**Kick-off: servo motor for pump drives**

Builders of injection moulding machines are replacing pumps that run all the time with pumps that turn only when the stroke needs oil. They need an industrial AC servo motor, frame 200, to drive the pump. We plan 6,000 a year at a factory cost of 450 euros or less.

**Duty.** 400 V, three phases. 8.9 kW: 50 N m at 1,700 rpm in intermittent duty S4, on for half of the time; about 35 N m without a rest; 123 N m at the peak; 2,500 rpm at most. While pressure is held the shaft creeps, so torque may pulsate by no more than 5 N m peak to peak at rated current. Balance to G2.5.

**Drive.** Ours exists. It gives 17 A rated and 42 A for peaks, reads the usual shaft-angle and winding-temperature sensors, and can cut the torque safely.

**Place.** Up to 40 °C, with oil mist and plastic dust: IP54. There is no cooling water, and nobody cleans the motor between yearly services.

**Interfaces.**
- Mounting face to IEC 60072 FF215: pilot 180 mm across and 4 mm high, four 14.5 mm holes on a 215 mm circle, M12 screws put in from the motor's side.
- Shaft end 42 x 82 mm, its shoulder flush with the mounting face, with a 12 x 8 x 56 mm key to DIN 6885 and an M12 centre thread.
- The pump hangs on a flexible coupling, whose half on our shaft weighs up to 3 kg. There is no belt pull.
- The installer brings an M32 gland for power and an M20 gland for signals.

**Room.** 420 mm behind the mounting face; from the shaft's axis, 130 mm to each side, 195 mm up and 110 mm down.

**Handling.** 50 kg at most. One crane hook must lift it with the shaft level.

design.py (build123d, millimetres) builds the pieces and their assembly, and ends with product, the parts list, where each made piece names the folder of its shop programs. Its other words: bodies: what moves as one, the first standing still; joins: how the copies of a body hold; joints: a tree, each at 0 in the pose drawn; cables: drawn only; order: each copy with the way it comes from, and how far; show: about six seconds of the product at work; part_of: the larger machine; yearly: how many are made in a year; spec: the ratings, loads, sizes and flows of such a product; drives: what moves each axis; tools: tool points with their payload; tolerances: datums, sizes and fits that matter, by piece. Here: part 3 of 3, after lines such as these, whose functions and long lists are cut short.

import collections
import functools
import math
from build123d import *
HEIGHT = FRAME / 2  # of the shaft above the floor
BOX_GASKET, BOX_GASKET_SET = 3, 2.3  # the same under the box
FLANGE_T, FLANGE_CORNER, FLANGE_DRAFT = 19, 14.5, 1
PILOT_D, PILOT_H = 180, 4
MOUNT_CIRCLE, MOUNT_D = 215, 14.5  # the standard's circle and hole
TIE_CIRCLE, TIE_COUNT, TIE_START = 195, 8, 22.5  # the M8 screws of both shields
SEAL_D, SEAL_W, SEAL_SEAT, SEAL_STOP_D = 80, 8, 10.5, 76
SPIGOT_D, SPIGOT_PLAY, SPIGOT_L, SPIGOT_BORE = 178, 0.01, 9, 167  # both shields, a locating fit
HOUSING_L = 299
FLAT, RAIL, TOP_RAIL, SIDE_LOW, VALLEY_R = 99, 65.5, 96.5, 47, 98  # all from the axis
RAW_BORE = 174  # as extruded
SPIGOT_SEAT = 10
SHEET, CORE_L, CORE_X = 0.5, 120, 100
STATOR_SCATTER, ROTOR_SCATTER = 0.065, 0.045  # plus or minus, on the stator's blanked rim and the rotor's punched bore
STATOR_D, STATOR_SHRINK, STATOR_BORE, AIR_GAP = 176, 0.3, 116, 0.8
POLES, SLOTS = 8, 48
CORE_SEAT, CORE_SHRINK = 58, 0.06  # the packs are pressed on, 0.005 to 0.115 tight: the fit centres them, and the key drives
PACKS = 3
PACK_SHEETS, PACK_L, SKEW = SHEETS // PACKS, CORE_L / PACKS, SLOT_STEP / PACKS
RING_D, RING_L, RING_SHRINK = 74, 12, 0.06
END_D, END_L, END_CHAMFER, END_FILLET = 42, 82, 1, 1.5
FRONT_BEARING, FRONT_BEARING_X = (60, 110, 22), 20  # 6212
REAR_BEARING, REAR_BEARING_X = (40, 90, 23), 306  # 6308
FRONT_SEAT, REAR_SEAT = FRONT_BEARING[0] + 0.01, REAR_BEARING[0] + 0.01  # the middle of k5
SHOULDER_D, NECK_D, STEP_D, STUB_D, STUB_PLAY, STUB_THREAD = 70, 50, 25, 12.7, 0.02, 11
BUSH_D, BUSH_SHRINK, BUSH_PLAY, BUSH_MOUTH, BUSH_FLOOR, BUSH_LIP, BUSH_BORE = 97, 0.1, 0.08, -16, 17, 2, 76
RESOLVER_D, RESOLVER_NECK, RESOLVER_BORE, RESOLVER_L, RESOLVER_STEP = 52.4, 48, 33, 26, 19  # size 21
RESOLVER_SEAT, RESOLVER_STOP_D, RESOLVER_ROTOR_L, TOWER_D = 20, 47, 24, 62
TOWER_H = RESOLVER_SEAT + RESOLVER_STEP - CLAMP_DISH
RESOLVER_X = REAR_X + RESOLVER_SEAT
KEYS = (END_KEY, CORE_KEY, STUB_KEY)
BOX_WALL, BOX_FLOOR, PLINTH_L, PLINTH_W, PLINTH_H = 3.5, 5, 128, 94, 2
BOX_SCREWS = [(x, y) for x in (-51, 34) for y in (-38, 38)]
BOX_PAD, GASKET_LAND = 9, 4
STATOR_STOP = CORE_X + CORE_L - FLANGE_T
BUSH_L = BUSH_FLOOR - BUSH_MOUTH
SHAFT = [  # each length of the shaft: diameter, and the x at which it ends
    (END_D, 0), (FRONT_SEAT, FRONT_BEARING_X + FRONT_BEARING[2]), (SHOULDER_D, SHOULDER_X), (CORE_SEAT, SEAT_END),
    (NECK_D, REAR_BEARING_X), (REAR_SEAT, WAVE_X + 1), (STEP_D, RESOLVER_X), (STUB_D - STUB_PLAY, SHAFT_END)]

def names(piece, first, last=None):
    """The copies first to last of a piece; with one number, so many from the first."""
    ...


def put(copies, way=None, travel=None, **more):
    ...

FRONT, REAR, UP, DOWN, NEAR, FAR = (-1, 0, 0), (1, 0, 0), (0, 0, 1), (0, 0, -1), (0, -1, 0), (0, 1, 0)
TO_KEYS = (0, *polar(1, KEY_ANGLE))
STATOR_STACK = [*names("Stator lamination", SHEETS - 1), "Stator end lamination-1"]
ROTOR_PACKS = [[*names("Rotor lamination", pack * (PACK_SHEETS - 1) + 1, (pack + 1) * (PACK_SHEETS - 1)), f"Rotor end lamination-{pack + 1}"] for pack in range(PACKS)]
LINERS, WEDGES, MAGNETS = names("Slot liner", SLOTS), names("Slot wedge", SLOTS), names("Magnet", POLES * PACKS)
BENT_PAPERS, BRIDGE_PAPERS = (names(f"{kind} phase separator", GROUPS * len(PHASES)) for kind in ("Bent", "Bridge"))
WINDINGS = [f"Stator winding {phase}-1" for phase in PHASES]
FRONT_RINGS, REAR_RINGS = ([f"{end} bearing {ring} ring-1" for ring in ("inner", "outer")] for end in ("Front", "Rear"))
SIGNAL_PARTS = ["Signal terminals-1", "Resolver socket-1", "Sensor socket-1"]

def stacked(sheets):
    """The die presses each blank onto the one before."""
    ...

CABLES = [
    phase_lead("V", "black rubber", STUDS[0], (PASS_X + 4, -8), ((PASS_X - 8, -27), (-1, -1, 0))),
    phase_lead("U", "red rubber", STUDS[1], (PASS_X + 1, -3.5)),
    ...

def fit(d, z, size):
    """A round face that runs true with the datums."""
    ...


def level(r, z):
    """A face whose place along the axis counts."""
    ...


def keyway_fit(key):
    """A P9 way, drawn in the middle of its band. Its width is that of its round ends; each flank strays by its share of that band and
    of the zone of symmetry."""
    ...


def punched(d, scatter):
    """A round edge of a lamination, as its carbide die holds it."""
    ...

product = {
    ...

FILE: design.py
    "joints": [{"name": "shaft", "type": "hinge", "on": "frame", "moves": "rotor", "at": [FRONT_BEARING_X + FRONT_BEARING[2] / 2, 0, HEIGHT], "axis": REAR}],
    # all three windings drive all magnets; the ratings are for intermittent duty, and a weakened field gives 2,500 rpm
    "drives": [{"joint": "shaft", "by": [WINDINGS[0], MAGNETS[POLES]], "rated": 50, "peak": 123, "speed": 1700 * 6, "brake": False}],
    "tools": [{"on": "Shaft-1", "at": [-END_L / 2, 0, HEIGHT], "payload_kg": 3}],  # the load is torque; this is the estimated mass of a coupling's half
    "cables": CABLES,
    "order": [
        {"group": "stator", "steps": [
            *stacked(STATOR_STACK), put(LINERS, REAR, CORE_L + 15),
            *[put(winding, in_place="wound") for winding in WINDINGS],  # the six bent groups first, then the six bridges
            put(WEDGES, REAR, CORE_L + 50),
            put(BENT_PAPERS, in_place="wound"), put(BRIDGE_PAPERS, in_place="wound"),
            put([*names("PTC thermistor", 3), "KTY sensor-1"], REAR, 20), put(names("Head wrap", 2), in_place="wound")]},
        *[{"group": f"rotor pack {k + 1}", "steps": [*stacked(pack), put(MAGNETS[k * POLES:(k + 1) * POLES], REAR, PACK_L + 5)]} for k, pack in enumerate(ROTOR_PACKS)],
        {"group": "rotor", "steps": [
            put("Shaft-1"), put("Rotor end plate-1", REAR, 280), put("Core key-1", TO_KEYS, 15), *[put(f"@rotor pack {k + 1}", REAR, 280) for k in range(PACKS)],
            put("Rotor end plate-2", REAR, 150), put("Shrink ring-1", REAR, 150), put(REAR_RINGS, REAR, 70), put("Resolver key-1", TO_KEYS, 10)]},
        {"group": "drive end", "steps": [
            put("Front shield-1"), put(FRONT_RINGS, REAR, 40), put("Bearing retainer-1", REAR, 20),
            put(names("Sealing washer", 5), FRONT, 20), put(names("Lock washer M5", 5), FRONT, 20), put(names("Retainer screw", 5), FRONT, 70),
            put("O-ring-1", REAR, 40), put("@rotor", REAR, 150), put("Circlip-1", FRONT, 110), put("Shaft seal-1", FRONT, 110)]},
        {"group": "rear end", "steps": [
            put("Rear shield-1"), put("Bearing liner-1", FRONT, 45), put("Harness socket-1", REAR, 20), put("Wave washer-1", FRONT, 40), put("O-ring-2", FRONT, 25)]},
        {"group": "board", "steps": [put("Signal board-1"), put(SIGNAL_PARTS, UP, 15)]},
        put("Housing-1"), put("@stator", FRONT, 260), put(names("Slot nut", 4), FRONT, 200),
        put("@drive end", FRONT, 360), put(names("Lock washer M8", 8), FRONT, 20), put(names("Shield screw", 8), FRONT, 45),
        # while the rear is still open, the stator's leads and the harness's plug are passed up through the opening, which lies 30 inside
        put("@rear end", REAR, 70), put(names("Lock washer M8", 9, 16), REAR, 20), put(names("Shield screw", 9, 16), REAR, 45),
        put(["Resolver stator-1", "Resolver rotor-1"], REAR, 35), put("Resolver washer-1", REAR, 10), put("Lock washer M5-6", REAR, 10), put("Resolver screw-1", REAR, 20),
        # direct current from U to V and W lines the rotor up; the resolver's stator is turned until it reads zero, and is then clamped
        put("Resolver clamp-1", REAR, 20), put("Resolver lead plug-1", REAR, 15), put(names("Lock washer M4", 3), REAR, 15), put(names("Screw M4x12", 3), REAR, 25),
        {"group": "cover", "steps": [put("Resolver cover-1"), put("Cover O-ring-1", FRONT, 10)]},
        put("@cover", REAR, 35), put(names("Lock washer M4", 4, 7), REAR, 35), put(names("Screw M4x12", 4, 7), REAR, 45),
        {"group": "box", "steps": [
            put("Terminal box-1"), put("Grommet-1", UP, 60), put(["Power entry plug-1", "Signal entry plug-1"], FRONT, 15),
            put(["Power terminal block-1", *names("Power terminal stud", 3)], UP, 50), put(names("Lock washer M4", 8, 9), UP, 40), put(names("Screw M4x16", 2), UP, 55),
            put("@board", UP, 50), put(names("Lock washer M3", 4), UP, 45), put(names("Board screw", 4), UP, 55),
            put("Washer M5-4", UP, 45), put("Lock washer M5-14", UP, 45), put("Earth screw-1", UP, 55)]},
        put("Box gasket-1", UP, 10), put("@box", UP, 20), put(names("Lock washer M5", 7, 10), UP, 60), put(names("Box screw", 4), UP, 75),
        put(names("Cable lug", 3), UP, 40), put(names("Washer M5", 3), UP, 40), put(names("Lock washer M5", 11, 13), UP, 40), put(names("Terminal nut", 3), UP, 40),
        put(["Resolver plug-1", "Sensor plug-1"], UP, 45), put("Cable clip-1", UP, 40), put("Lock washer M3-5", UP, 40), put("Board screw-5", UP, 50),
        put("Lid gasket-1", UP, 10), put("Lid-1", UP, 15), put(names("Lock washer M4", 10, 13), UP, 25), put(names("Screw M4x16", 3, 6), UP, 40),
        *[step for k, way in enumerate((NEAR, FAR)) for step in (
            put(f"Lifting plate-{k + 1}", way, 15), put(names("Washer M8", 2 * k + 1, 2 * k + 2), way, 10),
            put(names("Lock washer M8", 2 * k + 17, 2 * k + 18), way, 10), put(names("Plate screw", 2 * k + 1, 2 * k + 2), way, 30))],
        put("Rating plate-1", FAR, 10), put("Key-1", TO_KEYS, 15),
    ],
    "show": [{"move": {"shaft": 1080}, "seconds": 2.5}, {"move": {"shaft": 1260}, "seconds": 2, "steady": True}, {"move": {"shaft": 720}, "seconds": 1.5}],
    "tolerances": {
        "Front shield": {"general": "ISO 2768-mK", "datums": [[0, TIE_CIRCLE / 2, 0], [PILOT_D / 2, 0, -PILOT_H / 2]], "features": [
            fit(PILOT_D, -PILOT_H / 2, "js7"), fit(FRONT_BEARING[1], FRONT_BEARING_X + 10, "H6"), fit(SEAL_D, SEAL_SEAT - 3, "H8"),
            fit(SPIGOT_D - SPIGOT_PLAY, FLANGE_T + 2, "js6")]},
        "Housing": {"general": "ISO 2768-mK", "datums": [[VALLEY_R - 3, 0, 0], [SPIGOT_D / 2, 0, SPIGOT_SEAT / 2]], "features": [
            fit(SPIGOT_D, SPIGOT_SEAT / 2, "H7"), fit(SPIGOT_D, HOUSING_L - SPIGOT_SEAT / 2, "H7"), fit(STATOR_D, STATOR_STOP - CORE_L / 2, "JS7"),
            level(VALLEY_R - 3, HOUSING_L), level(RAW_BORE / 2 + 0.5, STATOR_STOP)]},
        "Rear shield": {"general": "ISO 2768-mK", "datums": [[TIE_CIRCLE / 2, 0, 0], [(SPIGOT_D - SPIGOT_PLAY) / 2, 0, -2]], "features": [
            fit(SPIGOT_D - SPIGOT_PLAY, -2, "js6"), fit(BUSH_D, 0, "JS6"), fit(RESOLVER_D, RESOLVER_SEAT + 8, "H7"),
            level(RESOLVER_D / 2 - 1, RESOLVER_SEAT), level(TOWER_D / 2 - 2, TOWER_H)]},
        "Bearing liner": {"general": "ISO 2768-mK", "features": [fit(REAR_BEARING[1] + BUSH_PLAY, BUSH_L / 2, "JS6"), fit(BUSH_D + BUSH_SHRINK, BUSH_L / 2, "js6")]},
        "Shrink ring": {"general": "ISO 2768-mK", "features": [fit(CORE_SEAT - RING_SHRINK, RING_L / 2, "JS6")]},
        "Shaft": {"general": "ISO 2768-mK", "datums": [[-SHOULDER_D / 2 + 2, 0, SHAFT[1][1]], [-FRONT_SEAT / 2, 0, FRONT_BEARING_X + 10]], "features": [
            fit(END_D, -8, [0, 0.018]), fit(FRONT_SEAT, FRONT_BEARING_X + 10, "js5"), fit(CORE_SEAT, CORE_X - 2, "js6"),
            fit(REAR_SEAT, REAR_BEARING_X + 10, "js5"), fit(STUB_D - STUB_PLAY, RESOLVER_X + 5, "h6"), level(STEP_D / 2 - 2, RESOLVER_X),
            *[flank for key in KEYS for flank in keyway_fit(key)]]},
        "Terminal box": {"general": "ISO 2768-mK", "datums": [[BOX_SCREWS[0][0] + BOX_PAD / 2 - 1, BOX_SCREWS[0][1], -BOX_GASKET_SET]], "features": [
            {"at": [0, (PLINTH_W - GASKET_LAND) / 2, 0], "place": 0.2}]},
        **dict.fromkeys(("Stator lamination", "Stator end lamination"), {"general": "ISO 2768-mK", "features": [punched(STATOR_D + STATOR_SHRINK, STATOR_SCATTER)]}),
        **dict.fromkeys(("Rotor lamination", "Rotor end lamination"), {"general": "ISO 2768-mK", "features": [punched(CORE_SEAT - CORE_SHRINK, ROTOR_SCATTER)]}),
    },
    "part_of": "servo-hydraulic pump drive",
    "spec": {
        "grams": 45200, "size": [END_L + 375, None, 276], "volts": 400, "watts": 8900, "ip": 54, "rpm": 2500,
        "mates": [["Front shield-1", f"PCD {MOUNT_CIRCLE}"], ["Shaft-1", "M12"]],
        "loads": [{"joint": "shaft", "newton_metres": 123}],
    },
}
